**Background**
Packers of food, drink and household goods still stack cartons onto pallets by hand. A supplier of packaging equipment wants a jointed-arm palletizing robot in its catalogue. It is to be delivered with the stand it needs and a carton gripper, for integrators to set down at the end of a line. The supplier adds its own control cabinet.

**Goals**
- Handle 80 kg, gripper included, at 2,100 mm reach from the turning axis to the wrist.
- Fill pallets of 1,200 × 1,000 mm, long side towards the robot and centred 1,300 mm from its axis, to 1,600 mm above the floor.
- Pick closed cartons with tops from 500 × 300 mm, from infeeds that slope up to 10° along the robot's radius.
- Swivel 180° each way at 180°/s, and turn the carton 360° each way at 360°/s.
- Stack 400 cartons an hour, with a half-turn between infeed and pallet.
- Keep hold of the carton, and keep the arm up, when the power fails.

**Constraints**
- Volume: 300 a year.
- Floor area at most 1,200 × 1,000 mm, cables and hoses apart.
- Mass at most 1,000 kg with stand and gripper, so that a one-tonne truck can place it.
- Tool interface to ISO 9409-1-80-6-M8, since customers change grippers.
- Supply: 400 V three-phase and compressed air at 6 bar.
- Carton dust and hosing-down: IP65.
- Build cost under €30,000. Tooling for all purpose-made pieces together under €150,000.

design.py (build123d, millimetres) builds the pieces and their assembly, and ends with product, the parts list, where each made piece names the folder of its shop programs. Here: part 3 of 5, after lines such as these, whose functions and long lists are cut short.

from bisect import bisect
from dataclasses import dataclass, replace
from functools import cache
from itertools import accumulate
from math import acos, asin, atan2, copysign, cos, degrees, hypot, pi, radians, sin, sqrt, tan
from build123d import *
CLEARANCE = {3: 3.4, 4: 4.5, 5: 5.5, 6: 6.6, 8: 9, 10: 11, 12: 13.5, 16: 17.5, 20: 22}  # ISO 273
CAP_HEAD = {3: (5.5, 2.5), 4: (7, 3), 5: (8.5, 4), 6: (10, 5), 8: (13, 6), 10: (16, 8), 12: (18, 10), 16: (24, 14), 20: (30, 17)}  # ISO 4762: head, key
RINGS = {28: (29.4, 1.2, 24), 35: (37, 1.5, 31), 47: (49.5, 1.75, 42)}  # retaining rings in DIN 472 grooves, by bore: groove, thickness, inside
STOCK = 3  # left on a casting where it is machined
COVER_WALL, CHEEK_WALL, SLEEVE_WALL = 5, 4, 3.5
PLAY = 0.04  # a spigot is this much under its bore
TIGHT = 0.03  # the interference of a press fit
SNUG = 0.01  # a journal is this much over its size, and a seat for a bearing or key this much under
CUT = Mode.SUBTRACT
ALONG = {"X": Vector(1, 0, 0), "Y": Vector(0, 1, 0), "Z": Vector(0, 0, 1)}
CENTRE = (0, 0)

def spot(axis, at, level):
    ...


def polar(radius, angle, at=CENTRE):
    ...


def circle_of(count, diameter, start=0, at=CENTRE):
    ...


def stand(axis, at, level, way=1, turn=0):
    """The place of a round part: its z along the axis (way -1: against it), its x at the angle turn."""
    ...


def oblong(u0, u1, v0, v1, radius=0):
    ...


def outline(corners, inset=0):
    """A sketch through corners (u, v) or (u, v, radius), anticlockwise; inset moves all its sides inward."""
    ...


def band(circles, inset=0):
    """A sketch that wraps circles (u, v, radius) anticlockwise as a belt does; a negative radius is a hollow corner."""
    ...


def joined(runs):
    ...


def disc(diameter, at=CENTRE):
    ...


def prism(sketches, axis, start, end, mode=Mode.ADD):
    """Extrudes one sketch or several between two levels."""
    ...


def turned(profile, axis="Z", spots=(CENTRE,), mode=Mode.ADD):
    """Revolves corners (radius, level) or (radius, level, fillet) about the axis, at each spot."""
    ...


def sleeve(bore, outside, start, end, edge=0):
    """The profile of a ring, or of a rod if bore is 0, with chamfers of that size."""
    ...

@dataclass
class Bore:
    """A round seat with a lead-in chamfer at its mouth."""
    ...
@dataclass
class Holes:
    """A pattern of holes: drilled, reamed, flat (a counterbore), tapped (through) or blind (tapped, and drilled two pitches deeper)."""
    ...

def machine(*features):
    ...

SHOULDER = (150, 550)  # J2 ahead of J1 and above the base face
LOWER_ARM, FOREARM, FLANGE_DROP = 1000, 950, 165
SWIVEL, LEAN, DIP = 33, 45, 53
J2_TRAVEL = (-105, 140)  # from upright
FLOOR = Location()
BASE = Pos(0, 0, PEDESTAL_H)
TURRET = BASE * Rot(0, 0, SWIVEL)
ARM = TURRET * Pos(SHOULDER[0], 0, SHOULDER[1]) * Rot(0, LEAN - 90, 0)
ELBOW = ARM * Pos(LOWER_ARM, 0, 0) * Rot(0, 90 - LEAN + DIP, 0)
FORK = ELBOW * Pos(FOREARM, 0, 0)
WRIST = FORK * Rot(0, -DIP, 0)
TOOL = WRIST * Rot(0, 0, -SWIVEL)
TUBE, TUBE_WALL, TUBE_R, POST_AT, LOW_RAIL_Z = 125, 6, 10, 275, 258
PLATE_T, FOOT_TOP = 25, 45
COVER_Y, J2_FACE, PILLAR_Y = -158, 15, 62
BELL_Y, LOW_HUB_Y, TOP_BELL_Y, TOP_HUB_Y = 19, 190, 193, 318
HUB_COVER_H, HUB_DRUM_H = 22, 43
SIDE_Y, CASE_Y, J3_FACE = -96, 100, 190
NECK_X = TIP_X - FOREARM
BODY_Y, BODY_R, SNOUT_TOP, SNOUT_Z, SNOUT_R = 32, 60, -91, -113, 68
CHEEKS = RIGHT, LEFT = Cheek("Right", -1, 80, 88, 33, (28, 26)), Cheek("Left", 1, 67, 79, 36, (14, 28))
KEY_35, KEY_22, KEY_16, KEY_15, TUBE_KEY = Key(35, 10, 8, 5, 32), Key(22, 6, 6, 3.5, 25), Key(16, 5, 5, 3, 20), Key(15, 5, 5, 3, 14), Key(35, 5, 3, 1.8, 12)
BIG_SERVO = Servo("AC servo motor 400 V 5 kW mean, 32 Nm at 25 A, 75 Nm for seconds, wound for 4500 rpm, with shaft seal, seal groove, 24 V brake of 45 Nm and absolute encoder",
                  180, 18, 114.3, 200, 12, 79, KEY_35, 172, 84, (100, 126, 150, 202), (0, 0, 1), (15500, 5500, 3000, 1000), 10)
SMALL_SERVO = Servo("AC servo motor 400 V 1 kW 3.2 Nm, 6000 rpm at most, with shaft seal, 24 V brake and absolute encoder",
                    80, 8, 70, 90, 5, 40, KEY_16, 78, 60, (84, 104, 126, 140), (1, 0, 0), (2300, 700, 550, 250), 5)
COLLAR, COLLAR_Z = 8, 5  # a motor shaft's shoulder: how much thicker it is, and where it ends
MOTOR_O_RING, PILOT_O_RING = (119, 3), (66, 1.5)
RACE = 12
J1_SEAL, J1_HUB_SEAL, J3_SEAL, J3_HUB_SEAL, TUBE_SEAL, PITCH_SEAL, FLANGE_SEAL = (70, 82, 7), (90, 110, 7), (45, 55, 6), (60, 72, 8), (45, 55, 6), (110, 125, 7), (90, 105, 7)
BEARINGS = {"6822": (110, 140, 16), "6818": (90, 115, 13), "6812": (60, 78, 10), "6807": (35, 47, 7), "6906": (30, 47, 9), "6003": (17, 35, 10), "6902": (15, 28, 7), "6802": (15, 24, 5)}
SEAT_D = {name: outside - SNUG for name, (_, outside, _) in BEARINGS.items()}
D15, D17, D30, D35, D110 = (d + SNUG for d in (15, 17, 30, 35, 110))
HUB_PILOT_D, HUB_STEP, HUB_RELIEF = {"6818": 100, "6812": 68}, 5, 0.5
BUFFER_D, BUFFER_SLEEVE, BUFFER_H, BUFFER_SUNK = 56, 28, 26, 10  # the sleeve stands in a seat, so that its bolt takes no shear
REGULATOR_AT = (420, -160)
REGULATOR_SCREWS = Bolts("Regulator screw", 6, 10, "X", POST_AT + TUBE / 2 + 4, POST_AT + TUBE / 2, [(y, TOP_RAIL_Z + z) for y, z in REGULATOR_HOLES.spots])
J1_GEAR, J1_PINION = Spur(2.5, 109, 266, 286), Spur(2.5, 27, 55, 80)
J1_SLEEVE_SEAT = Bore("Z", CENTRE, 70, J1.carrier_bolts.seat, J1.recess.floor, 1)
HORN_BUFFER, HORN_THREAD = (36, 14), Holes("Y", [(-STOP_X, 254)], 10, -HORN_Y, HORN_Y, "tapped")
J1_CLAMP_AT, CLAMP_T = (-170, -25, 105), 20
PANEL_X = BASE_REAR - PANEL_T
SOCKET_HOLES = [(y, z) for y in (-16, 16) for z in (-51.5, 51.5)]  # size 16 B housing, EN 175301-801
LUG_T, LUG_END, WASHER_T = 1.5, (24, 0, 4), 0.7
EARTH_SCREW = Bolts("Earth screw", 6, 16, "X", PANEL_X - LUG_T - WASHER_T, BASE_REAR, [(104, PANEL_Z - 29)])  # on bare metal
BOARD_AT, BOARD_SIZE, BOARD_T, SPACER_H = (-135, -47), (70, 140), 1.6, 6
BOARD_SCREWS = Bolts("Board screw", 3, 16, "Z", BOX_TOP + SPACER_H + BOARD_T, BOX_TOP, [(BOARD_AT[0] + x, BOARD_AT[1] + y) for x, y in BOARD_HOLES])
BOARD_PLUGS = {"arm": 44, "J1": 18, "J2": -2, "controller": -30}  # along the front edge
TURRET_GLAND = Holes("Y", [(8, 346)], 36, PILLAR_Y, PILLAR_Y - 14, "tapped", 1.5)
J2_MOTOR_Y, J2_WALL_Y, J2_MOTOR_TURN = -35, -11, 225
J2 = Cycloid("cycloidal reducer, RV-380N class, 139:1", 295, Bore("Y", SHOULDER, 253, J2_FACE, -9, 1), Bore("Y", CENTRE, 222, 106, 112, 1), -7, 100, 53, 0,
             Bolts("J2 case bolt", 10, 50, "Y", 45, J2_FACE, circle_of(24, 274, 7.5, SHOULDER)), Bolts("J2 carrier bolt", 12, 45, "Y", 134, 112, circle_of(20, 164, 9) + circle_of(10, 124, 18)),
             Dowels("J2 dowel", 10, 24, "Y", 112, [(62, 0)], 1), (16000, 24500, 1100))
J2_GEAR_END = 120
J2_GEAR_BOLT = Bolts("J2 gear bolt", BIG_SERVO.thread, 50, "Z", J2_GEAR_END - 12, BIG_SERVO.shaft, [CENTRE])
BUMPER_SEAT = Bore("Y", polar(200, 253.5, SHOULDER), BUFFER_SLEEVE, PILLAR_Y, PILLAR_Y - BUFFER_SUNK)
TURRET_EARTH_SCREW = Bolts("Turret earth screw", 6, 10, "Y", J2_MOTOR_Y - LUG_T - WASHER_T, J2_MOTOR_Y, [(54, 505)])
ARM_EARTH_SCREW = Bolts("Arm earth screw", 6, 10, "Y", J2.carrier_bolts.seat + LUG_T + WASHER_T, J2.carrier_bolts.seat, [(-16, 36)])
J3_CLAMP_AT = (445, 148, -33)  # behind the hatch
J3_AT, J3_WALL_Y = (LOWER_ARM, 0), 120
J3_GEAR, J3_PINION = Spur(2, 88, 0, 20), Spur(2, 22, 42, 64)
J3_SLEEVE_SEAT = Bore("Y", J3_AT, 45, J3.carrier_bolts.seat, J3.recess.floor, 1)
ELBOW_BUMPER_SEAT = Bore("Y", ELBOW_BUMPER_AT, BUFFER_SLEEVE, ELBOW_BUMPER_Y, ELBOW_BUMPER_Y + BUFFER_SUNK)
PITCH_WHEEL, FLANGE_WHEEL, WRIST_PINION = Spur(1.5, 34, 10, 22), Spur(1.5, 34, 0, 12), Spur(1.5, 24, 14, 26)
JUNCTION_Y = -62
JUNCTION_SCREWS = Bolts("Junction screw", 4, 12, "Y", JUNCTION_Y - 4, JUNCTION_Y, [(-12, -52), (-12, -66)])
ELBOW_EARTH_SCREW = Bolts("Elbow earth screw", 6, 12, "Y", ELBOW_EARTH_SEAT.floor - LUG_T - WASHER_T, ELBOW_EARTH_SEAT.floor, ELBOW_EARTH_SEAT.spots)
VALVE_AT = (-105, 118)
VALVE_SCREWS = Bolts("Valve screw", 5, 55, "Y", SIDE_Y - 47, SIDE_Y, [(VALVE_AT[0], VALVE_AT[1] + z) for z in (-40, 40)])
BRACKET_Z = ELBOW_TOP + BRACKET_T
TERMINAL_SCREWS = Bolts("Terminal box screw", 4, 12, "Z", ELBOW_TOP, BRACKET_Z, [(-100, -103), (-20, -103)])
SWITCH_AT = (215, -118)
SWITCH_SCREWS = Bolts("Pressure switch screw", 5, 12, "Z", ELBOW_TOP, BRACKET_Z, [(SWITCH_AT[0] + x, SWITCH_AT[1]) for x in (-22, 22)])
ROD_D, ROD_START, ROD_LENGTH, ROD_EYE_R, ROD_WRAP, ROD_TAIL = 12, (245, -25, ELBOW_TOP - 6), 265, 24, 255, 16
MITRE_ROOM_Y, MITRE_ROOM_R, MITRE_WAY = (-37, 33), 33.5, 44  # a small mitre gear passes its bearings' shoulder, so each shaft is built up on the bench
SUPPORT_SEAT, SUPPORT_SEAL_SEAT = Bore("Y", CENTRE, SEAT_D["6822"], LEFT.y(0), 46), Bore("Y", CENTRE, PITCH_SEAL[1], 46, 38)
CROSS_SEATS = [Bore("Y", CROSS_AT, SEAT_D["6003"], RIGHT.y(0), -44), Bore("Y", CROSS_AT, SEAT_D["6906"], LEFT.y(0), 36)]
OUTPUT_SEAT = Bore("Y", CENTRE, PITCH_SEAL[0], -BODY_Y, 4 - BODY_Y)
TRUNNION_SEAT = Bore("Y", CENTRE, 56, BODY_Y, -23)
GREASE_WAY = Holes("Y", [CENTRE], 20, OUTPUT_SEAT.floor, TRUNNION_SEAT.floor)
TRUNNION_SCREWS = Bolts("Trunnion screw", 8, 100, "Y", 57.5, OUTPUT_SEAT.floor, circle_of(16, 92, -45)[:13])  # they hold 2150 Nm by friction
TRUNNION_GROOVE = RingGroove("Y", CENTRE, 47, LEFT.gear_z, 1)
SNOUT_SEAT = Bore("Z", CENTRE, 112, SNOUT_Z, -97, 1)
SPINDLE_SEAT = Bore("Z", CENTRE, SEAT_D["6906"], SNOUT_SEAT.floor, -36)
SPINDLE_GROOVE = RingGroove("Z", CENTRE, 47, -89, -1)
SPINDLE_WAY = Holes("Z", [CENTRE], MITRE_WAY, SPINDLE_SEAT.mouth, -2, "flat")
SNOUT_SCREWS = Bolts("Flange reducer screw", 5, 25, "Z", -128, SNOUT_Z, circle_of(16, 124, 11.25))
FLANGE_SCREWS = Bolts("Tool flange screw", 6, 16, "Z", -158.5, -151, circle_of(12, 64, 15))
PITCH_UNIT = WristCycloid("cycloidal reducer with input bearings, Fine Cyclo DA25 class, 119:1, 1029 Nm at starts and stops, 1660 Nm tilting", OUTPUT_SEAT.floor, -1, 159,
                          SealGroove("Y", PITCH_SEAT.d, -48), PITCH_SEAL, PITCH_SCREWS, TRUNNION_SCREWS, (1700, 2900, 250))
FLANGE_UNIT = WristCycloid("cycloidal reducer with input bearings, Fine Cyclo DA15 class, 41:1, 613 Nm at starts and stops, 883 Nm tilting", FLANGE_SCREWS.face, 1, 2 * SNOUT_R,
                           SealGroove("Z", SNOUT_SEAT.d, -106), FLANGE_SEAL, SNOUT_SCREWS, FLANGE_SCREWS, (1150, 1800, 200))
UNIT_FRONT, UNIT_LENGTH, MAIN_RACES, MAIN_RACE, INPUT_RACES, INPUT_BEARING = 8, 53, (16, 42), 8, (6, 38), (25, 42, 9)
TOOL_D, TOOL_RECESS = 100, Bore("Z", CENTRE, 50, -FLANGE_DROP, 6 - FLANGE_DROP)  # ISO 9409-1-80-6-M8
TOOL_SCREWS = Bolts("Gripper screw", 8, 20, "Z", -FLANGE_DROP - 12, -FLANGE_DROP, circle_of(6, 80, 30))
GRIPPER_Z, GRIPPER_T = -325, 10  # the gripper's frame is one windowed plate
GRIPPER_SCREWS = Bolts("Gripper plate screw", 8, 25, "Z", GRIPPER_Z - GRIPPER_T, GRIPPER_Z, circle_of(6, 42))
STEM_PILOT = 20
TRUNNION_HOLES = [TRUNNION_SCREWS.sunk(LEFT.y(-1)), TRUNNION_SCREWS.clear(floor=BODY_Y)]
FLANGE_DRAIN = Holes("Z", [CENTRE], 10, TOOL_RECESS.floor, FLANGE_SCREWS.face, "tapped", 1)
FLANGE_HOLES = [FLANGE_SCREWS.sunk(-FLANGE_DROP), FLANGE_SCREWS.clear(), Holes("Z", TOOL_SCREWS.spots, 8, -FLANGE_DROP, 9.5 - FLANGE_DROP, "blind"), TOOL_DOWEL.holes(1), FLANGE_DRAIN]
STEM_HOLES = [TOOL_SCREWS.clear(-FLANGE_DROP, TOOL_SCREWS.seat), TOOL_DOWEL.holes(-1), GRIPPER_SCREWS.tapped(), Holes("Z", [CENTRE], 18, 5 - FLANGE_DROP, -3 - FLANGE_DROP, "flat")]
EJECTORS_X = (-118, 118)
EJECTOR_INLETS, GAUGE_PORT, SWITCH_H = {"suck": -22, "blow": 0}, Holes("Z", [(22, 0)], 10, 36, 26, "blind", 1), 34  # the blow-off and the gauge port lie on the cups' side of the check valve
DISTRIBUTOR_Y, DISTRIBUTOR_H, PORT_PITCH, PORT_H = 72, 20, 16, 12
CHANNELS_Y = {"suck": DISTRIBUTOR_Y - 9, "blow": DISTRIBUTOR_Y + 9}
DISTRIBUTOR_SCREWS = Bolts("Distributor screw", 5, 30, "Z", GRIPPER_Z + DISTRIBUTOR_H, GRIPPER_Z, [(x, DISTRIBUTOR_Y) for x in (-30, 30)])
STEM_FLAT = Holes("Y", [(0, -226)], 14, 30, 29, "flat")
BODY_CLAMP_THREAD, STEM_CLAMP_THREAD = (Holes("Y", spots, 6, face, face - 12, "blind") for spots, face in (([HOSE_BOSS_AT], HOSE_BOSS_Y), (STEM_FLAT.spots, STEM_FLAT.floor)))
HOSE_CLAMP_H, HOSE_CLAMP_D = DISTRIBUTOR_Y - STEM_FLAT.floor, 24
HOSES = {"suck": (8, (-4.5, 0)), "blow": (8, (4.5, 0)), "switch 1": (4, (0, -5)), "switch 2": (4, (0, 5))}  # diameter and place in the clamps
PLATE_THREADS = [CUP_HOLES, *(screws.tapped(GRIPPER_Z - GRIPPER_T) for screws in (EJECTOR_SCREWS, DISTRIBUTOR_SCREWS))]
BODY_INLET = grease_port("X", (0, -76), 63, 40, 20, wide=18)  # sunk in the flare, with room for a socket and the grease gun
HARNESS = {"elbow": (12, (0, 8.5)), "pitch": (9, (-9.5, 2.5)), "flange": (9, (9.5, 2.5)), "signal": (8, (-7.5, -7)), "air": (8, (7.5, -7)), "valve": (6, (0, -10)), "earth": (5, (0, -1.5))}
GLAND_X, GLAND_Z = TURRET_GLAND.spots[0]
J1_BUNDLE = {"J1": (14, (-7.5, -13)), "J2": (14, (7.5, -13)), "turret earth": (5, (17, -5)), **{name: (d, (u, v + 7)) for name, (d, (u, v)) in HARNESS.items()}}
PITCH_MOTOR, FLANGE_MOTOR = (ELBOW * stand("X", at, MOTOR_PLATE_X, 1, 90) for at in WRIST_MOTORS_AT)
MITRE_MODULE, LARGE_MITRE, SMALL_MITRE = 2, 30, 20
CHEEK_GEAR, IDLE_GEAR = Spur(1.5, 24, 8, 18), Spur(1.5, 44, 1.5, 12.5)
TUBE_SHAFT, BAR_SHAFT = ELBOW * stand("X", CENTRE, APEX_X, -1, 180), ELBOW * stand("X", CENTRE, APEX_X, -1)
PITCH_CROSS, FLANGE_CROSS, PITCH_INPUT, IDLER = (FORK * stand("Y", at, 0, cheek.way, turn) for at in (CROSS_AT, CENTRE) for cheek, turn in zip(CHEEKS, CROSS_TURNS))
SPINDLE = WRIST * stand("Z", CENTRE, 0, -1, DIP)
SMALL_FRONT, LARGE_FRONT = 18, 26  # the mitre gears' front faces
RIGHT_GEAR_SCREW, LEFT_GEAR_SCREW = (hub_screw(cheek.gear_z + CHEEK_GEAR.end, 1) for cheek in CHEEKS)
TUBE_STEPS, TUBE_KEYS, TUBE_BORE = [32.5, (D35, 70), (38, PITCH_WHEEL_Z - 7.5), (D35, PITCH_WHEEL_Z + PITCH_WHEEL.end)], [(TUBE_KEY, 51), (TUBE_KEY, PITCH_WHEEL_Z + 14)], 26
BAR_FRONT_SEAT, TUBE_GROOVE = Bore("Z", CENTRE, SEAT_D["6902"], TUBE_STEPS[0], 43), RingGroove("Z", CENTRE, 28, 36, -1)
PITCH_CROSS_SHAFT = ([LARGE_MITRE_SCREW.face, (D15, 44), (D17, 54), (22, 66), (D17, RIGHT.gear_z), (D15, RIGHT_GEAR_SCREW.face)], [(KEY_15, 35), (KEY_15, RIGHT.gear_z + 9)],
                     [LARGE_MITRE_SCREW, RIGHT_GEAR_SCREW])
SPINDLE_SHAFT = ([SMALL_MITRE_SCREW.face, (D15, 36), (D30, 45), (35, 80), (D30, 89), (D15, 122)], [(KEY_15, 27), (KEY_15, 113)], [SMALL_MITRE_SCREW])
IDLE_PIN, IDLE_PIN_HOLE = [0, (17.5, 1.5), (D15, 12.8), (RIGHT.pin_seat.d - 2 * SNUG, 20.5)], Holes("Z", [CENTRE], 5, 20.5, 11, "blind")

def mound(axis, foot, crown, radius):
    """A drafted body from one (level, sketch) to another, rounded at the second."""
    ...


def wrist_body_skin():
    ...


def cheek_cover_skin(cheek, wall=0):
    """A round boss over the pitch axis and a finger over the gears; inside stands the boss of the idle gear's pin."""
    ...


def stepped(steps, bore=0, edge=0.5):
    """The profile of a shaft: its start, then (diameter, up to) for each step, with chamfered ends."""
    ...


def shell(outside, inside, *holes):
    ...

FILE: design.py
def cheek_cover(cheek):
    return shell(cheek_cover_skin(cheek), cheek_cover_skin(cheek, CHEEK_WALL), *cheek.screws.faced(), cheek.dowels.holes(cheek.way), cheek.pin_seat, *cheek.pin_screw.faced())


def make_right_cheek_cover():
    return cheek_cover(RIGHT)


def make_left_cheek_cover():
    return cheek_cover(LEFT)


@cache
def wrist_body_room():
    r, ledge = SNOUT_SEAT.d / 2 - STOCK, SNOUT_SEAT.floor - STOCK
    with BuildPart() as room:
        turned([(0, SNOUT_Z - 1), (r, SNOUT_Z - 1), (r, ledge, 3), (20, ledge), (19, 8, 8), (0, 8)])
    return room.part


def make_wrist_body():
    with BuildPart() as body:
        add(wrist_body_skin())
        add(wrist_body_room(), mode=CUT)
        machine(OUTPUT_SEAT, TRUNNION_SEAT, GREASE_WAY, TRUNNION_SCREWS.clear(), SNOUT_SEAT, SPINDLE_SEAT, SPINDLE_GROOVE, SPINDLE_WAY, SNOUT_SCREWS.tapped(), *BODY_INLET, BODY_CLAMP_THREAD)
    return body.part


TRUNNION_PILOT, TRUNNION_BORE, TRUNNION_SHOULDER = (TRUNNION_SEAT.d - PLAY) / 2, SEAT_D["6906"] / 2, SUPPORT_SEAT.floor + BEARINGS["6822"][2]
TRUNNION = [(MITRE_WAY / 2, 27), (TRUNNION_PILOT - 0.5, 27), (TRUNNION_PILOT, 27.5), (TRUNNION_PILOT, BODY_Y), (54, BODY_Y), (D110 / 2, BODY_Y + 2), (D110 / 2, TRUNNION_SHOULDER),
            (59, TRUNNION_SHOULDER), (59, LEFT.y(-1)), (32, LEFT.y(-1)), (32, LEFT.y(1)), (TRUNNION_BORE + 0.5, LEFT.y(1)), (TRUNNION_BORE, LEFT.y(0.5)),
            *((r, CROSS_SEATS[1].floor) for r in (TRUNNION_BORE, MITRE_WAY / 2))]
FLANGE_RIM, FLANGE_PILOT = FLANGE_SCREWS.face + 3, FLANGE_SEAL[0] / 2
TOOL_FLANGE = [(FLANGE_DRAIN.core / 2, -FLANGE_DROP), (TOOL_D / 2 - 1, -FLANGE_DROP), (TOOL_D / 2, 1 - FLANGE_DROP), (TOOL_D / 2, FLANGE_RIM), (FLANGE_PILOT + 0.5, FLANGE_RIM),
               (FLANGE_PILOT, FLANGE_RIM - 0.5), (FLANGE_PILOT, FLANGE_SCREWS.face), (FLANGE_DRAIN.core / 2, FLANGE_SCREWS.face)]
GRIPPER_STEM = stepped([GRIPPER_Z - 6, (STEM_PILOT - 0.3, GRIPPER_Z), (60, TOOL_SCREWS.seat), (TOOL_D, -FLANGE_DROP), (TOOL_RECESS.d - PLAY, 5 - FLANGE_DROP)], edge=1)


def ring_with_holes(profile, *holes, axis="Z"):
    with BuildPart() as ring:
        turned(profile, axis)
        machine(*holes)
    return ring.part


def make_trunnion():
    return ring_with_holes(TRUNNION, TRUNNION_GROOVE, *TRUNNION_HOLES, axis="Y")


def make_tool_flange():
    return ring_with_holes(TOOL_FLANGE, TOOL_RECESS, *FLANGE_HOLES)


def make_gripper_stem():
    return ring_with_holes(GRIPPER_STEM, *STEM_HOLES, STEM_FLAT, STEM_CLAMP_THREAD)


def make_gripper_plate():
    with BuildPart() as plate:
        prism(outline(oblong(-205, 205, -120, 120, 15)), "Z", GRIPPER_Z - GRIPPER_T, GRIPPER_Z)
        prism([outline(oblong(x - 34, x + 34, y - 28, y + 28, 12)) for x in (*EJECTORS_X, 0) for y in (-72, 72) if (x, y) != (0, DISTRIBUTOR_Y)], "Z", GRIPPER_Z - GRIPPER_T, GRIPPER_Z, CUT)
        machine(Holes("Z", [CENTRE], STEM_PILOT, GRIPPER_Z, GRIPPER_Z - GRIPPER_T), GRIPPER_SCREWS.clear(), *PLATE_THREADS)
    return plate.part


# ---------------------------------------------------------------- Gears and shafts
def half_tooth(module, teeth, radius, backlash):
    """Half the angle that an involute tooth covers at a radius, in degrees."""
    pitch_r = module * teeth / 2
    involute = [tan(a) - a for a in (acos(min(1, pitch_r * cos(radians(20)) / r)) for r in (pitch_r, radius))]
    return degrees((pi * module / 2 - backlash) / 2 / pitch_r + involute[0] - involute[1])


def cut_teeth(gear):
    root = gear.tip - 2.25 * gear.module
    foot = max(root, gear.module * gear.teeth / 2 * cos(radians(20)))
    runs = []
    for k in range(gear.teeth):
        for side in (-1, 1):
            flank = [Vector(*polar(r, 360 * k / gear.teeth + side * half_tooth(gear.module, gear.teeth, r, gear.backlash))) for r in (root, foot, (foot + gear.tip) / 2, gear.tip + 0.1)]
            both = [flank[:1], flank[1:]] if foot > root else [flank[1:]]
            runs += both if side < 0 else [run[::-1] for run in both[::-1]]
    prism(Face(disc(2 * gear.tip + 4).outer_wire(), [joined(runs).outer_wire()]), "Z", gear.start, gear.end, CUT)


def centre_gear_blank(gear, bearing):
    bore, web, rim = HUB_PILOT_D[bearing] / 2, gear.start + 10, gear.tip - 6 * gear.module
    return [(bore + 0.5, gear.start), (gear.tip, gear.start), (gear.tip, gear.end), (rim, gear.end), (rim - 3, web), (bore, web), (bore, gear.start + 0.5)]


def make_centre_gear(gear, bearing, screws):
    with BuildPart() as wheel:
        turned(centre_gear_blank(gear, bearing))
        cut_teeth(gear)
        machine(screws.clear())
    return wheel.part


def keyed_blank(gear, key, hub, hub_end, fit):
    """The profile of a gear with a hub on one side; fit: how much its bore is over size. Pinions and cheek gears slide on, wheels are pressed on."""
    bore, low, high = (key.shaft + fit) / 2, min(gear.start, hub_end), max(gear.end, hub_end)
    teeth = [(gear.tip, gear.start), (gear.tip, gear.end)]
    r = hub / 2
    side = [(r - 1.5, low), (r, low + 1.5), (r, gear.start), *teeth] if hub_end < gear.start else [*teeth, (r, gear.end), (r, high - 1.5), (r - 1.5, high)]
    return [(bore + 0.5, low), *side, (bore + 0.5, high), (bore, high - 0.5), (bore, low + 0.5)]


KEYED_GEARS = {"J1 pinion": (J1_PINION, KEY_35, 52, COLLAR_Z, SNUG), "J3 pinion": (J3_PINION, KEY_22, 36, COLLAR_Z, SNUG), "Wrist pinion": (WRIST_PINION, KEY_16, 28, 0, 2 * SNUG),
               "Pitch wheel": (PITCH_WHEEL, TUBE_KEY, TUBE_SEAL[0], 0, SNUG - TIGHT), "Flange wheel": (FLANGE_WHEEL, KEY_15, 25, 14.5, -SNUG), "Cheek gear": (CHEEK_GEAR, KEY_15, 25, 0, 2 * SNUG)}
IDLE_SEATS = [(SEAT_D["6802"], z, z + BEARINGS["6802"][2]) for z in (IDLE_GEAR.start, IDLE_GEAR.end - BEARINGS["6802"][2])]


def idle_gear_blank():
    """A rim with a rib between its two bearings."""
    (d, start, first), (_, second, end) = IDLE_SEATS
    r = d / 2
    return [(r + 0.5, start), (IDLE_GEAR.tip, start), (IDLE_GEAR.tip, end), (r + 0.5, end), (r, end - 0.5), (r, second), (r - 1, second), (r - 1, first), (r, first), (r, start + 0.5)]


def make_idle_gear():
    with BuildPart() as wheel:
        turned(idle_gear_blank())
        cut_teeth(IDLE_GEAR)
    return wheel.part


def make_idle_pin():
    return ring_with_holes(stepped(IDLE_PIN), IDLE_PIN_HOLE)


@cache
def make_keyed_gear(name):
    gear, key, _, hub_end, _ = KEYED_GEARS[name]
    with BuildPart() as wheel:
        turned(keyed_blank(*KEYED_GEARS[name]))
        cut_teeth(gear)
        key.cut_way(min(gear.start, hub_end), max(gear.end, hub_end))
        if name in SET_SCREW_HOLES:
            machine(SET_SCREW_HOLES[name])
    return wheel.part


def keyed_shaft(profile, keys, *features):
    with BuildPart() as shaft:
        turned(profile)
        for key, level in keys:
            key.cut_seat(level)
        machine(*features)
    return shaft.part


def make_shaft(steps, keys, screws):
    return keyed_shaft(stepped(steps), keys, *(screw.tapped() for screw in screws))


TUBE_PROFILE = [(BAR_FRONT_SEAT.d / 2 + 0.5, BAR_FRONT_SEAT.mouth), *stepped(TUBE_STEPS, TUBE_BORE)[1:], *((d / 2, BAR_FRONT_SEAT.floor) for d in (TUBE_BORE, BAR_FRONT_SEAT.d)),
                (BAR_FRONT_SEAT.d / 2, BAR_FRONT_SEAT.mouth + 0.5)]


def make_pitch_drive_tube():
    return keyed_shaft(TUBE_PROFILE, TUBE_KEYS, TUBE_GROOVE)


# ---------------------------------------------------------------- Bought: standard parts
@cache
def make_ring(bore, outside, length, edge=0):
    return ring_with_holes(sleeve(bore, outside, 0, length, edge))


def hexagon(across):
    return outline(circle_of(6, across / cos(pi / 6)))


@cache
def make_cap_screw(d, length):
    head, key = CAP_HEAD[d]
    with BuildPart() as screw:
        turned(stepped([-length, (d, 0), (head, d)], edge=min(0.1 * d, 0.6)))
        prism(hexagon(key), "Z", 0.45 * d, d, CUT)
    return screw.part


@cache
def make_diamond_pin(d, length):
    """A round p6 shank below z = 0, and a head that bears on two lands, so that its hole may lie 0.1 off along x"""
    land, flank = d / 10, 0.35 * d
    head = outline([(flank, 0), (land, d / 2), (-land, d / 2), (-flank, 0), (-land, -d / 2), (land, -d / 2)])
    with BuildPart() as pin:
        turned(stepped([-length / 2, (d + 2 * SNUG, 0), (d - PLAY, length / 2)], edge=d / 10))
        prism(disc(2 * d) - head, "Z", 0, length / 2, CUT)
    return pin.part


@cache
def make_key(key):
    with BuildPart() as bar:
        prism(key.sketch(), "X", 0, key.height)
    return bar.part


def make_race(bearing, outer):
    bore, outside, width = BEARINGS[bearing]
    between = round(bore + 0.32 * (outside - bore), 1)
    return make_ring(between + 0.1, outside, width) if outer else make_ring(bore, between, width)


@cache
def make_o_ring(bore, cord):
    with BuildPart() as ring:
        Torus((bore + cord) / 2, cord / 2)
    return ring.part


@cache
def make_retaining_ring(bore):
    """A spiral ring without lugs, drawn as one turn"""
    outside, thickness, inside = RINGS[bore]
    with BuildPart() as ring:
        turned(sleeve(inside, outside, 0, thickness))
        prism(outline([CENTRE, polar(outside, -12), polar(outside, 12)]), "Z", 0, thickness, CUT)
    return ring.part


@cache
def make_lip_seal(shaft, outside, width):
    a, b = shaft / 2, outside / 2 + 0.1
    return ring_with_holes([(a + 1, 0), (b, 0), (b, width), (b - 1.5, width), (b - 1.5, 1.5), (a + 2.2, 1.5), (a + 1.2, width - 1), (a - 0.1, width - 1)])


# teeth, their length, key, bore, hub, nose, front face, distance from the apex
MITRES = {"Tube mitre gear": (LARGE_MITRE, 10, TUBE_KEY, D35 - TIGHT, TUBE_SEAL[0], 40, LARGE_FRONT, 62.5), "Pitch mitre gear": (LARGE_MITRE, 10, KEY_15, D15 + SNUG, 28, 22, LARGE_FRONT, 43.5),
          "Small mitre gear": (SMALL_MITRE, 8, KEY_15, D15 + SNUG, 25, 22, SMALL_FRONT, 35.5)}
# Each takes an ISO 4026 set screw as long as it is wide
SET_SCREW_HOLES = {"Wrist pinion": Holes("X", [(0, 7)], 6, -KEYED_GEARS["Wrist pinion"][2] / 2, 1 - KEY_16.shaft / 2, "tapped"),
                   "Tube mitre gear": Holes("X", [(0, 47)], 4, -TUBE_SEAL[0] / 2, 1 - TUBE_KEY.shaft / 2, "tapped")}


@cache
def make_set_screw(d):
    with BuildPart() as grub:
        turned(stepped([-d, (d, 0)], edge=d / 10))
        prism(hexagon(d / 2), "Z", -0.4 * d, 0, CUT)
    return grub.part


@cache
def make_mitre(name):
    """A straight mitre gear, its apex at the origin. The hub ends at mount in a nose that bears on a shim."""
    teeth, length, key, bore, hub, nose, front, mount = MITRES[name]
    m, r = MITRE_MODULE, MITRE_MODULE * teeth / 2
    cone, slant = r * sqrt(2), sqrt(0.5)
    inner, heel = 1 - length / cone, 1.6 * m
    flank = [polar(cone + h * m, 180 / teeth * slant - half_tooth(m, teeth / slant, cone + h * m, 0.07 * m)) for h in (-1.25, -0.7, -0.2, 0.25, 0.7, 1.2)]
    gap = [Vector(r + (u - cone) * slant, side * v, r - (u - cone) * slant) for side in (1, -1) for u, v in flank[::side]]
    with BuildPart() as gear:
        turned([(bore / 2, front), (2 * inner * r - front, front), (inner * (r + m * slant), inner * (r - m * slant)), (r + m * slant, r - m * slant), (r - heel, r + heel),
                (hub / 2, r + heel), (hub / 2, mount - 4), (nose / 2, mount - 1.5), (nose / 2, mount), (bore / 2, mount)])
        tooth_gap = Solid.make_loft([Wire.make_polygon([p * size for p in gap]) for size in (inner - 0.08, 1.08)], ruled=True)
        with PolarLocations(0, teeth, 180 / teeth):
            add(tooth_gap, mode=CUT)
        key.cut_way(0, mount)
        if name in SET_SCREW_HOLES:
            machine(SET_SCREW_HOLES[name])
    return gear.part


# ---------------------------------------------------------------- Bought: motors and reducers
def add_socket(servo, signal):
    """A socket on the motor's +x side, with its keyed plug."""
    with Locations(servo.socket(signal) - Vector(7, 0, 0)):
        Box(30, 20, 20)
    with Locations(Plane(servo.socket(signal), z_dir=servo.plug_way)):
        Cylinder(7.5, 26, align=(Align.CENTER, Align.CENTER, Align.MIN))


@cache
def make_stator(servo):
    half, back, shaft = servo.square / 2, -servo.ends[0], servo.key.shaft / 2 + 0.05
    collar = shaft + COLLAR / 2
    with BuildPart() as stator:
        prism(outline(oblong(-half, half, -half, half, half / 4)), "Z", -servo.flange, 0)
        turned(stepped([back, (servo.body, -1), (servo.pilot - PLAY, 3)]))
        add_socket(servo, False)
        turned([(0, back), (shaft, back), (shaft, back + 10), (0.3 * servo.body, back + 10), (0.3 * servo.body, -servo.flange), (collar, -servo.flange), (collar, 3), (0, 3)], mode=CUT)
        machine(Holes("Z", servo.spots(), CLEARANCE[servo.bolt], 0, -servo.flange))
        if servo is not SMALL_SERVO:
            turned(sleeve(MOTOR_O_RING[0] - 1, MOTOR_O_RING[0] + 7, -2.4, 0), mode=CUT)
    return stator.part


@cache
def make_rotor(servo):
    d = servo.key.shaft
    steps = [-servo.ends[2], (d, 10.1 - servo.ends[0]), (0.6 * servo.body - 2, -servo.flange - 0.1), (d + COLLAR, COLLAR_Z), (d, servo.shaft)]
    return keyed_shaft(stepped(steps), [(servo.key, servo.key_level)], servo.end_hole)


@cache
def make_brake(servo):
    return ring_with_holes(sleeve(servo.key.shaft + 1, servo.body - 4, -servo.ends[1], -servo.ends[0], 1))


@cache
def make_encoder(servo):
    _, front, step, back = servo.ends
    with BuildPart() as encoder:
        turned([(0, -back), (servo.cap / 2, -back, 6), (servo.cap / 2, -step), (servo.body / 2 - 1, -step, 3), (servo.body / 2 - 1, -front), (0, -front)])
        add_socket(servo, True)
        prism(disc(servo.key.shaft + 2), "Z", -step - 2, -front, CUT)
    return encoder.part


def make_cycloid_case(unit, *more_holes):
    """The pin ring with its flange, its pilot and an O-ring groove."""
    way, face, pilot, bore = unit.way, unit.seat.mouth, (unit.seat.d - PLAY) / 2, unit.recess.d / 2 + 0.5
    first, second = unit.races
    with BuildPart() as case:
        turned([(bore, unit.rear), (pilot - 1, unit.rear), (pilot, unit.rear + way), (pilot, face), (unit.outside / 2, face), (unit.outside / 2, unit.case_bolts.seat), (pilot, unit.case_bolts.seat), (pilot, unit.front),
                (bore, unit.front), (bore, second), (bore - 6, second), (bore - 6, first + way * RACE), (bore, first + way * RACE)], unit.seat.axis, [unit.seat.at])
        turned(sleeve(unit.seat.d - 4.8, unit.seat.d + 1, face - way * 8, face - way * 12), unit.seat.axis, [unit.seat.at], CUT)
        machine(unit.case_bolts.clear(floor=face), *more_holes)
    return case.part


def make_cycloid_carrier(unit):
    """The carrier with its cranks and discs, as one"""
    way, face, r, axis, at = unit.way, unit.recess.floor, (unit.recess.d - PLAY) / 2, unit.recess.axis, [unit.recess.at]
    first, second, waist = *unit.races, unit.recess.d / 2 - 14
    with BuildPart() as carrier:
        turned([(unit.hollow / 2, unit.rear), (waist + 6, unit.rear), (waist + 6, first), (waist, first), (waist, second + way * RACE), (waist + 6, second + way * RACE), (r, second + way * (RACE + 2)),
                (r, face - way), (r - 1, face), (unit.hollow / 2, face)], axis, at)
        turned(sleeve(unit.o_ring[0] - 1, unit.o_ring[0] + 7, face, face - way * 2.4), axis, at, CUT)
        prism(disc(unit.o_ring[0] - 6, *at), axis, face, face - way * 3, CUT)  # gathers the grease that has passed the discs
        machine(Holes(axis, circle_of(3, unit.o_ring[0] - 22, 0, *at), 10, face, unit.rear))
        if unit.hub:
            machine(Bore(axis, unit.recess.at, unit.hub + 0.2, unit.rear, unit.rear + way * 18.1, 0))
        machine(unit.carrier_bolts.tapped(), unit.dowel.holes(-way))
    return carrier.part


def main_races(unit, link, outer):
    """One ring of each of the reducer's two angular-contact bearings."""
    d = unit.recess.d
    ring = make_ring(d - 13.9, d + 1, RACE) if outer else make_ring(d - 28, d - 14, RACE)
    return [link * stand(unit.seat.axis, unit.seat.at, level, unit.way) * ring for level in unit.races]


def case_o_ring(unit, link):
    return link * stand(unit.seat.axis, unit.seat.at, unit.seat.mouth - unit.way * 10) * make_o_ring(unit.seat.d - 5, 3)


def carrier_o_ring(unit, link):
    return link * stand(unit.recess.axis, unit.recess.at, unit.recess.floor - unit.way * 1.2) * make_o_ring(*unit.o_ring)


def make_input_hub(unit, screws, bearing, shoulder, end, seal):
    """The hollow input of a reducer, which takes the centre gear, a bearing, the housing's seal and the sleeve's seal."""
    journal = BEARINGS[bearing][0]
    with BuildPart() as hub:
        turned(stepped([screws.face - 22, (unit.hub, screws.face), (HUB_PILOT_D[bearing] - PLAY, shoulder - HUB_RELIEF), (journal + HUB_STEP, shoulder), (journal + SNUG, end)], unit.hollow))
        machine(screws.tapped(), Bore("Z", CENTRE, seal[1], end, end - seal[2], 0.3))
    return hub.part


def make_j2_input_gear():
    """Its draw bolt holds the floor of its bore against the end of the motor's shaft."""
    with BuildPart() as gear:
        turned(stepped([10, (J2.hollow - 1, J2_GEAR_END)], edge=1))
        machine(Bore("Z", CENTRE, KEY_35.shaft + SNUG, 10, BIG_SERVO.shaft), J2_GEAR_BOLT.sunk(J2_GEAR_END), J2_GEAR_BOLT.clear())
        KEY_35.cut_way(10, BIG_SERVO.shaft)
    return gear.part


def make_wrist_reducer_case(unit):
    pilot, seal, race, bolts = (unit.groove.bore - PLAY) / 2, unit.seal[1] / 2, unit.seal[0] / 2 + 6, unit.case_bolts
    (first, second), lip, rear = MAIN_RACES, UNIT_FRONT + unit.seal[2], UNIT_LENGTH - 2
    with BuildPart() as case:
        turned(unit.levels([(seal, UNIT_FRONT), (pilot - 0.5, UNIT_FRONT), (pilot, UNIT_FRONT + 0.5), (pilot, rear - 0.5), (pilot - 0.5, rear), (race, rear), (race, second), (race - 4, second),
                            (race - 4, first + MAIN_RACE), (race, first + MAIN_RACE), (race, lip), (seal, lip)]), bolts.axis)
        turned(sleeve(2 * pilot - 2, unit.outside, bolts.face, bolts.seat, 0.5), bolts.axis)
        machine(unit.groove, bolts.clear())
    return case.part


def make_wrist_reducer_output(unit):
    """The carrier with its discs, as one"""
    r, waist, bore, ends = (unit.seal[0] - PLAY) / 2, unit.seal[0] / 2 - 3, INPUT_BEARING[1] / 2, (MAIN_RACES[0] - 0.1, MAIN_RACES[1] + MAIN_RACE + 0.1)
    profile = [(bore, 0), (r - 0.5, 0), (r, 0.5), (r, ends[0]), (waist, ends[0]), (waist, ends[1]), (r, ends[1]), (r, UNIT_LENGTH), (bore, UNIT_LENGTH)]
    return ring_with_holes(unit.levels(profile), unit.output_bolts.tapped(), axis=unit.groove.axis)


def wrist_main_bearings(unit, link):
    return [unit.place(link, depth) * make_ring(unit.seal[0] - 5.9, unit.seal[0] + 12, MAIN_RACE) for depth in MAIN_RACES]


def wrist_input_bearings(unit, link):
    bore, outside, width = INPUT_BEARING
    return [unit.place(link, depth) * make_ring(bore + 0.1, outside, width) for depth in INPUT_RACES]


def eccentric_steps(start):
    """A wrist reducer's input shaft: a journal, the eccentrics, a journal."""
    (journal, _, width), span = INPUT_BEARING, INPUT_RACES[1] - INPUT_RACES[0]
    return [start, (journal, start + width + 1.1), (journal + 14, start + span + 0.9), (journal, start + span + width + 2)]


PITCH_INPUT_SHAFT = ([*eccentric_steps(INPUT_RACES[0] - 1 - PITCH_UNIT.face), PITCH_CROSS_SHAFT[0][-1]], PITCH_CROSS_SHAFT[1][1:], [RIGHT_GEAR_SCREW])


def make_flange_reducer_input():
    start, end = -FLANGE_UNIT.face - INPUT_RACES[1] - INPUT_BEARING[2] - 1, SPINDLE_SHAFT[0][-1][1] + 2
    with BuildPart() as shaft:
        turned(stepped(eccentric_steps(start)))
        machine(Bore("Z", CENTRE, D15 + 2 * SNUG, start, end))
        KEY_15.cut_way(start, end)
    return shaft.part


# ---------------------------------------------------------------- Bought: fittings
def fitting(steps, across, start, end, bore=0):
    """A turned fitting with a hexagon."""
    with BuildPart() as body:
        turned(stepped(steps, bore))
        prism(Face(hexagon(across).outer_wire(), [disc(bore + 1).outer_wire()]), "Z", start, end)
    return body.part


def make_anchor():
    return fitting([-PLATE_T, (16, 0), (34, 3), (16, 36)], 24, 3, 17)


def make_grease_nipple():
    return fitting([-7, (10, 5), (4.5, 9), (6.5, 13)], 11, 0, 5, 2)


def make_air_inlet():
    return fitting([-16, (14, -6), (16, 6), (15, 22)], 19, 0, 6, 8)


def make_plug(d):
    with BuildPart() as plug:
        turned(stepped([-8, (d, 0)]))
        prism(hexagon(d / 2), "Z", -5, 0, CUT)
    return plug.part


def make_harness_gland():
    with BuildPart() as gland:
        add(fitting([-8, (TURRET_GLAND.d, 6), (40, 20)], 41, 0, 6))
        prism([disc(d, at) for d, at in HARNESS.values()], "Z", -8, 20, CUT)
    return gland.part


def make_harness_clamp(middle, screws, holes):
    """A block on two feet that grips each cable, along x, in a hole of its own; its halves and insert are drawn as one"""
    x, up, half = middle[0], Vector(middle).dot(ALONG[screws.axis]), CLAMP_T / 2
    (_, first), (_, second) = screws.spots
    with BuildPart() as clamp:
        prism(outline(oblong(x - half, x + half, first - 8, second + 8, 3)), screws.axis, screws.seat, 2 * up - screws.seat)
        prism([disc(14, at) for at in screws.spots], screws.axis, up, screws.face)
        prism([disc(d, at) for d, at in holes], "X", x - half, x + half, CUT)
        machine(screws.clear())
    return clamp.part


def make_edge_bush(seat):
    """Keeps the cables off the end of a sleeve"""
    r = seat.d / 2 - SLEEVE_WALL + 0.02
    return ring_with_holes([(r - 1, -2, 1.5), (r + 2.4, -2), (r + 2.4, 0), (r, 0), (r, 12), (r - 1, 12)])


def make_horn_buffer():
    return ring_with_holes(stepped([-15, (HORN_THREAD.d, 0), HORN_BUFFER], edge=1))


def make_bumper_sleeve():
    return make_ring(17, BUFFER_SLEEVE - PLAY, BUFFER_SUNK + BUFFER_H, 0.5)


def make_bumper():
    return ring_with_holes(sleeve(BUFFER_SLEEVE - PLAY, BUFFER_D, BUFFER_SUNK + 1, BUFFER_SUNK + BUFFER_H - 1, 2))


def make_earth_lug():
    end, _, high = LUG_END
    with BuildPart() as lug:
        prism(band([(0, 0, 6), (10, 0, 3.5)]), "Z", 0, LUG_T)
        prism(disc(2 * high - 0.4, (0, high)), "X", 10, end)
        prism(disc(6.4), "Z", 0, LUG_T, CUT)
    return lug.part


def make_panel_socket():
    with BuildPart() as socket:
        prism(outline(oblong(-21.5, 21.5, -57, 57, 4)), "X", -4, 0)
        prism(outline(oblong(-21, 21, -46, 46, 4)), "X", -28, -4)
        prism(outline(oblong(-17, 17, -42, 42, 3)), "X", 0, 14)
        machine(Holes("X", SOCKET_HOLES, CLEARANCE[4], -4, 0))
    return socket.part


def make_panel_plug():
    with BuildPart() as plug:
        prism(outline([(-28, -47), (-28, 47), (-62, 47, 12), (-100, 6, 8), (-100, -47, 8)]), "Y", -21.5, 21.5)
        add(stand("X", (0, -22), -100, -1) * fitting([-1, (30, 26)], 34, 0, 10))
    return plug.part


def make_filter_regulator():
    x, y = REGULATOR_AT
    with BuildPart() as unit:
        prism(outline(oblong(y - 36, y + 36, 640, 706, 5)), "X", REGULATOR_SCREWS.face, REGULATOR_SCREWS.seat)
        prism(outline(oblong(REGULATOR_SCREWS.seat, x + 30, y - 32, y + 32, 4)), "Z", 595, 650)
        turned([(0, 440), (6, 440), (6, 455), (25, 460, 14), (27, 596), (20, 596), (20, 680, 4), (0, 680)], spots=[REGULATOR_AT])  # bowl and knob
        prism(disc(42, (y, 622)), "X", x + 29, x + 54)  # gauge
        machine(REGULATOR_SCREWS.clear())
    return unit.part

def make_junction():
    with BuildPart() as block:
        prism(outline(oblong(6, 42, -68, -34, 3)), "Y", JUNCTION_Y - 10, JUNCTION_Y + 36)
        prism(outline(oblong(-20, 8, -72, -46, 3)), "Y", JUNCTION_SCREWS.seat, JUNCTION_Y)
        machine(JUNCTION_SCREWS.clear())
    return block.part


def make_valve():
    x, z = VALVE_AT
    with BuildPart() as valve:
        prism(outline(oblong(x - 21, x + 21, z - 56, z + 54, 4)), "Y", VALVE_SCREWS.seat, SIDE_Y)
        prism(outline(oblong(x - 17, x + 17, z - 30, z + 30, 4)), "Y", VALVE_SCREWS.seat - 14, VALVE_SCREWS.seat)  # solenoids
        prism([disc(14, (SIDE_Y - 36, z + side)) for side in (-10, 8, 26)], "X", x + 20, x + 32)  # the switch's tapping and two outlets
        machine(VALVE_SCREWS.clear())
    return valve.part


def make_terminal_box():
    sides = oblong(-116, -10, -164, -60, 8)
    with BuildPart() as box:
        prism(outline(sides), "Z", BRACKET_Z, BRACKET_Z + 66)
        add(mound("Z", (BRACKET_Z + 66, outline(sides, -1)), (BRACKET_Z + 82, outline(sides)), 4))
        machine(TERMINAL_SCREWS.tapped())
    return box.part


def make_pressure_switch():
    x, y = SWITCH_AT
    with BuildPart() as switch:
        prism(outline(oblong(x - 32, x + 32, y - 20, y + 20, 3)), "Z", BRACKET_Z, BRACKET_Z + 62)
        prism(outline(oblong(x - 28, x + 4, y - 16, y + 16, 3)), "Z", BRACKET_Z + 62, BRACKET_Z + 92)
        machine(SWITCH_SCREWS.tapped())
    return switch.part


def make_hose_eye():
    with BuildPart() as eye:
        turned(stepped([-10, (6, 0), (11, 6)]))
        with Locations((0, 0, 21)):
            Torus(16, 3, rotation=(0, 90, 0))
    return eye.part


def make_hose_clamp():
    """A ring on a stud with a lock nut. It grips each hose and lead, along x, in a hole of its own; its halves and insert are drawn as one"""
    with BuildPart() as clamp:
        add(fitting([-10, (6, 0), (8, HOSE_CLAMP_H)], 10, 0, 5))
        prism(disc(HOSE_CLAMP_D, (0, HOSE_CLAMP_H)), "X", -CLAMP_T / 2, CLAMP_T / 2)
        prism([disc(d, (-v, HOSE_CLAMP_H + u)) for d, (u, v) in HOSES.values()], "X", -CLAMP_T / 2, CLAMP_T / 2, CUT)
    return clamp.part


def make_ejector():
    with BuildPart() as ejector:
        prism(outline(oblong(-50, 50, -20, 20, 4)), "Z", 0, 36)
        prism([disc(15, (x, 0)) for x in EJECTOR_INLETS.values()], "Z", 36, 52)  # nozzle supply and blow-off
        prism([disc(12, (x, 18)) for x in (-20, 20)], "Y", -30, 30)  # vacuum ports
        prism(disc(22, (0, 18)), "X", 49, 80)  # silencer
        machine(Holes("Z", [(-42, 0), (42, 0)], CLEARANCE[5], 0, 36), GAUGE_PORT)
    return ejector.part


def make_vacuum_switch():
    return fitting([-7, (10, 0), (16, SWITCH_H - 8), (9, SWITCH_H)], 17, 0, 6)


def make_distributor():
    top = DISTRIBUTOR_SCREWS.seat
    with BuildPart() as block:
        prism(outline(oblong(-36, 36, DISTRIBUTOR_Y - 18, DISTRIBUTOR_Y + 18, 3)), "Z", GRIPPER_Z, top)
        prism([disc(14, (k * PORT_PITCH, y)) for k in (-1, 0, 1) for y in CHANNELS_Y.values()], "Z", top, top + PORT_H)  # each channel's inlet between its two outlets
        machine(DISTRIBUTOR_SCREWS.clear())
    return block.part


def make_cup_holder():
    return fitting([-62, (26, -54), (10, -44), (17, 0), (16, 14), (12, 26)], 22, -8, 0, 4)


def make_suction_cup():
    return ring_with_holes([(2, -62), (2, -68), (20, -68), (34, -75), (22, -82), (40, -96), (42.5, -95), (27, -82), (39, -75), (22, -62)])  # eight hold 2400 N at 0.6 bar of vacuum


# ---------------------------------------------------------------- Cable ways: a station is (body, point, direction)
X, Y, Z = ALONG.values()


def point(link, *at):
    return (link * Pos(*at)).position


def heading(link, way):
    return (point(link, *way) - link.position).normalized()


def stations(body, link, *marks):
    return [(body, point(link, *at), heading(link, way)) for at, way in marks]


def curving(*points):
    """Marks at all points but the first and the last, each heading along the arc through its two neighbours."""
    points = [Vector(at) for at in points]
    return [(b, (b - a) / (b - a).length ** 2 + (c - b) / (c - b).length ** 2) for a, b, c in zip(points, points[1:], points[2:])]


def frames(route, side, twist=0):
    """A plane across the route at each station, carried along with that twist from end to end."""
    planes, before = [], route[0][2]
    for k, (_, at, way) in enumerate(route):
        side -= (before + way) * (side.dot(way) / (1 + before.dot(way)))
        planes.append(Plane(at, side.rotate(Axis((0, 0, 0), way), twist * k / (len(route) - 1)), way))
        before = way
    return planes


def plugged(body, motor, servo, signal):
    return stations(body, motor, (servo.plug(signal), -Vector(servo.plug_way)))


def strand(route, planes, at):
    """One cable of a bundle, at its place in the bundle's section."""
    return [(body, across.from_local_coords((*at, 0)), way) for (body, _, way), across in zip(route, planes)]


def through_base(name, y, z, start=14):
    """From the connector panel through the clamp, round the drum and up the J1 sleeve"""
    at = J1_BUNDLE[name][1]
    return [*stations("frame", BASE, ((PANEL_X + start, y, z), X)), *strand(J1_ROUTE, J1_FRAMES, at), *stations("turret", TURRET, ((*at, 300), Z))]


def at_board(name, way):
    return stations("turret", TURRET, ((BOARD_AT[0] + BOARD_SIZE[0] / 2, BOARD_AT[1] + BOARD_PLUGS[name], BOARD_SCREWS.seat + 4), X * way))


def arm_strand(name):
    return strand(ARM_ROUTE, ARM_FRAMES, HARNESS[name][1])


def wrist_lead(k, motor, signal):
    """From the junction through the side cover to a wrist motor"""
    end = plugged("upper arm", motor, SMALL_SERVO, signal)
    x, y, _ = (ELBOW.inverse() * Pos(end[0][1])).position
    return [*stations("upper arm", ELBOW, ((11 + 9 * (k % 2), JUNCTION_Y - 10, -42 - 16 * (k // 2)), -Y), ((-14 + 9 * (k % 2), -110 - 12 * (k // 2), -4), (-1, 0, 2)),
                      ((-48 + 8 * k, -90, 38 + 9 * k), (-2, 3, 2)), ((x + 28 - 14 * (k == 1), y - 14 - 30 * (k % 2), 104 + 7 * k), (-2, 1 + 2 * (k % 2), 0))), *end]


def hose(k, name):
    """From one of the valve's outlets to its channel in the gripper's distributor."""
    return [*stations("upper arm", ELBOW, ((VALVE_AT[0] + 32, SIDE_Y - 36, VALVE_AT[1] + 8 + 18 * k), X)), *strand(HOSE_ROUTE, HOSE_FRAMES, HOSES[name][1]),
            *stations("flange", TOOL, ((0, CHANNELS_Y[name], DISTRIBUTOR_SCREWS.seat + PORT_H), -Z))]


def switch_lead(k):
    """From the terminal box along the hoses, and from the stem's clamp to a vacuum switch"""
    side = copysign(1, EJECTORS_X[k])
    return [*stations("upper arm", ELBOW, ((-10, -134, 258 - 16 * k), X)), *strand(HOSE_ROUTE, HOSE_FRAMES, HOSES[f"switch {k + 1}"][1])[1:],
            *stations("flange", TOOL, *(((side * x, y, GRIPPER_Z + z), (side * u, v, w)) for (x, y, z), (u, v, w) in SWITCH_WAY)),
            *stations("flange", EJECTORS[k], ((*GAUGE_PORT.spots[0], GAUGE_PORT.mouth + SWITCH_H), -Z))]


def link_tube(k, name):
    """From the distributor to an ejector's nozzle or blow-off"""
    side, y = copysign(1, EJECTORS_X[k]), CHANNELS_Y[name]
    start, end = side * PORT_PITCH, EJECTORS_X[k] + side * EJECTOR_INLETS[name]
    return stations("flange", TOOL, ((start, y, DISTRIBUTOR_SCREWS.seat + PORT_H), Z), (((start + end) / 2, y / 2, GRIPPER_Z + 86), (end - start, -y, 0)), ((end, 0, GRIPPER_Z + 52), -Z))


def vacuum_tube(x, y):
    mid, side = EJECTORS_X[x > 0], copysign(1, y)
    port = mid + copysign(20, x - mid)
    return stations("flange", TOOL, ((port, 30 * side, GRIPPER_Z + 18), Y * side), ((port, 58 * side, GRIPPER_Z + 46), Z),
                    (((port + x) / 2, 74 * side, GRIPPER_Z + 70), (x - port, 32 * side, 0)), ((x, y, GRIPPER_Z + 16), -Z))


def into_pedestal(y, high):
    """Over the rear rail, down inside the pedestal and away along the floor to the controller."""
    return stations("frame", FLOOR, ((-POST_AT, y, 380), (3, 0, -1)), ((-20 - y, y + 20, 180), (0, 1, -3)), ((-20 - y, 420, high), Y))


def cable(d, *parts, finish="black rubber"):
    return {"d": d, "finish": finish, "through": [list(station) for part in parts for station in part]}


def through_clamp(body, link, middle):
    return stations(body, link, *((Vector(middle) + X * side * CLAMP_T / 2, X) for side in (-1, 1)))


# Beyond its clamp the harness lies loose for a metre, untwisted at mid-travel, so that J1 twists it by 180 degrees a metre at most
J1_ROUTE = [*through_clamp("frame", BASE, J1_CLAMP_AT),
            *stations("frame", BASE, ((-88, -72, 92), (4, -5, -1.6)), ((0, -120, 66), (4, 0, -1)), ((122, -4, 38), (0, 10, -1)), ((112, 58, 33), (-1, 5, 0)), ((56, 112, 33), -X),
                      ((0, 58, 36), (0, -10, 1)), ((0, 0, 100), Z))]
J1_FRAMES = frames(J1_ROUTE[::-1], X)[::-1]
# Out of the turret's left side, in a loop of 0.8 m that winds onto the shoulder axis. Both glands are tightened with J2 at mid-travel, where the loop is untwisted
HUB_GLAND_Y = LOW_HUB_Y + HUB_COVER_H
J2_LOOP = [*stations("turret", TURRET, ((GLAND_X, PILLAR_Y + 24, GLAND_Z), Y), ((GLAND_X, 180, GLAND_Z), Y),
                     *curving((GLAND_X, 180, GLAND_Z), (46, 268, 334), (142, 312, 314), (250, 334, 350), (298, 352, 446), (262, 360, 530), (184, 326, 554), (SHOULDER[0], HUB_GLAND_Y + 24, SHOULDER[1]))),
           *stations("lower arm", ARM, ((0, HUB_GLAND_Y + 24, 0), -Y))]
J2_FRAMES = frames(J2_LOOP, heading(TURRET, X), sum(J2_TRAVEL) / 2 - LEAN)
HUB_GLAND_SIDE = -J2_FRAMES[-1].x_dir
# Beyond the lower arm's clamp the harness lies in the elbow's hub as a greased coil round the axis, which J3 winds and unwinds like a clock spring. It is heat-set to its shape
# at J3's mid-travel, and clamped and plugged in there. Its inner end curls into the sleeve and turns with the elbow
COIL_R, COIL_Y, COIL_PITCH, COIL_START, COIL_WRAP = 70, 290, 31, -90, 495
COIL_CURL = [(460, 74, 348), (491, 66, 356), (526, 51, 353), (567, 33, 334), (596, 21, 314)]  # angle, radius, y
COIL = [spot("Y", polar(r, angle, J3_AT), y) for angle, r, y in [*((COIL_START + a, COIL_R, COIL_Y + COIL_PITCH * a / 360) for a in range(0, COIL_WRAP + 1, 45)), *COIL_CURL]]
COIL_ENDS = (890, 275, -42), (LOWER_ARM, 268, 0)
J3_ROUTE = [*through_clamp("lower arm", ARM, J3_CLAMP_AT),
            *stations("lower arm", ARM, ((600, 156, -32), (6, 1, 0)), *curving((600, 156, -32), (820, 243, -32), COIL_ENDS[0], (946, 286, -60), *COIL[:1 - len(COIL_CURL)])),
            *stations("upper arm", ARM, *curving(*COIL[-len(COIL_CURL) - 1:], COIL_ENDS[1]), (COIL_ENDS[1], -Y)),
            *stations("upper arm", ELBOW, ((0, 116, 0), -Y), ((34, 44, -26), (0, -5, -3)), ((24, JUNCTION_Y + 36, -51), -Y))]
INTO_ARM = stations("lower arm", ARM, ((0, HUB_GLAND_Y - 8, 0), -Y), ((50, 160, 0), X), ((300, 138, -24), (8, 0, -0.6)))
ARM_ROUTE = [*stations("turret", TURRET, ((GLAND_X, PILLAR_Y - 8, GLAND_Z), Y)), *J2_LOOP, *INTO_ARM, *J3_ROUTE]
ARM_FRAMES = [frames(ARM_ROUTE, J2_FRAMES[0].x_dir)[0], *J2_FRAMES, *frames(INTO_ARM + J3_ROUTE, J2_FRAMES[-1].x_dir)]
J3_FRAMES = ARM_FRAMES[-len(J3_ROUTE):]
# Over the bracket, through the rod's eye and the wrist's eye, and past the left cheek to the snout's clamp
EYE_X, EYE_Y = ROD_START[0] + ROD_LENGTH, ROD_START[1] - ROD_EYE_R
HOSE_RUN = [*stations("upper arm", ELBOW, ((-10, -168, 184), (3, -1, 2)), ((70, -120, 300), (3, 1, 1)), ((230, -74, 326), X), ((392, -60, 350), (3, 0, -1)),
                      ((EYE_X - 14, EYE_Y, 250), (1, 0, -3)), ((EYE_X, EYE_Y, ROD_START[2]), (1, 0, -2)), ((600, -48, 158), X), ((790, -44, 196), (3, 0, -1))),
            *stations("upper arm", FORK, ((NECK_X + 9, 0, 88), (0, 3, -1)), ((-70, 122, 0), (1, 0, -1))), *stations("wrist", WRIST, ((-56, 119, -56), -Z))]
# Between the two clamps hoses and leads are tied together in a free service loop, a hairpin of 0.63 m in front of the nose. At the flange's mid-travel it doesn't go round the stem,
# and it rolls out into one open turn at either end of the travel
HOSE_CLAMPS = [link * stand("Y", thread.spots[0], thread.mouth, 1, turn) for link, thread, turn in ((WRIST, BODY_CLAMP_THREAD, 0), (TOOL, STEM_CLAMP_THREAD, -90))]
HOSE_LOOP = [*through_clamp("wrist", HOSE_CLAMPS[0], Z * HOSE_CLAMP_H),
             *stations("wrist", WRIST, ((180, 112, -106), (20, -3, -1)), ((284, 52, -142), (2, -8, -6)), ((230, -4, -182), (-10, -1, -1))),
             *stations("flange", WRIST, ((88, 34, -166), (-8, 4, -1))),
             *through_clamp("flange", HOSE_CLAMPS[1], Z * HOSE_CLAMP_H)]
HOSE_ROUTE = HOSE_RUN + HOSE_LOOP
HOSE_LAY = -100  # the bundle's slow turn from clamp to clamp
HOSE_FRAMES = [*frames(HOSE_RUN, heading(ELBOW, (1, 3, 0))), *frames(HOSE_LOOP[:2], heading(WRIST, Y)), *frames(HOSE_LOOP[1:-1], heading(WRIST, Y), HOSE_LAY)[1:-1],
               *frames(HOSE_LOOP[-2:], heading(TOOL, Y))]
SWITCH_WAY = [((26, 84, 68), (3, 1, 0)), ((125, 15, 91), (1, -1, 0))]  # between the gripper's tubes, below the service loop


def clamp_holes(link, across, bundle):
    """Where a bundle's cables cross a clamp, in the link's y and z."""
    return [(d, tuple(point(link.inverse(), *across.from_local_coords((*at, 0))))[1:]) for d, at in bundle.values()]


# ---------------------------------------------------------------- Places of the small parts
EARTH_LUGS = [BASE * stand("X", EARTH_SCREW.spots[0], PANEL_X, -1), ARM * stand("Y", ARM_EARTH_SCREW.spots[0], ARM_EARTH_SCREW.face),
              TURRET * stand("Y", TURRET_EARTH_SCREW.spots[0], J2_MOTOR_Y, -1, 270), ELBOW * stand("Y", ELBOW_EARTH_SCREW.spots[0], ELBOW_EARTH_SCREW.face, -1)]
BUMPERS = [link * stand(seat.axis, seat.at, seat.floor, copysign(1, seat.mouth - seat.floor)) for link, seat in ((TURRET, BUMPER_SEAT), (ARM, ELBOW_BUMPER_SEAT))]
J1_SLEEVE_AT, J3_SLEEVE_AT = BASE * Pos(0, 0, J1_SLEEVE_SEAT.mouth), ARM * stand("Y", J3_AT, J3_SLEEVE_SEAT.mouth, -1)
EJECTORS = [TOOL * Pos(x, 0, GRIPPER_Z) * Rot(0, 0, 180 * (x < 0)) for x in EJECTORS_X]
WRIST_MOTORS = (PITCH_MOTOR, FLANGE_MOTOR)
FLANGE_TRAIN = (BAR_SHAFT, FLANGE_CROSS, IDLER, SPINDLE)
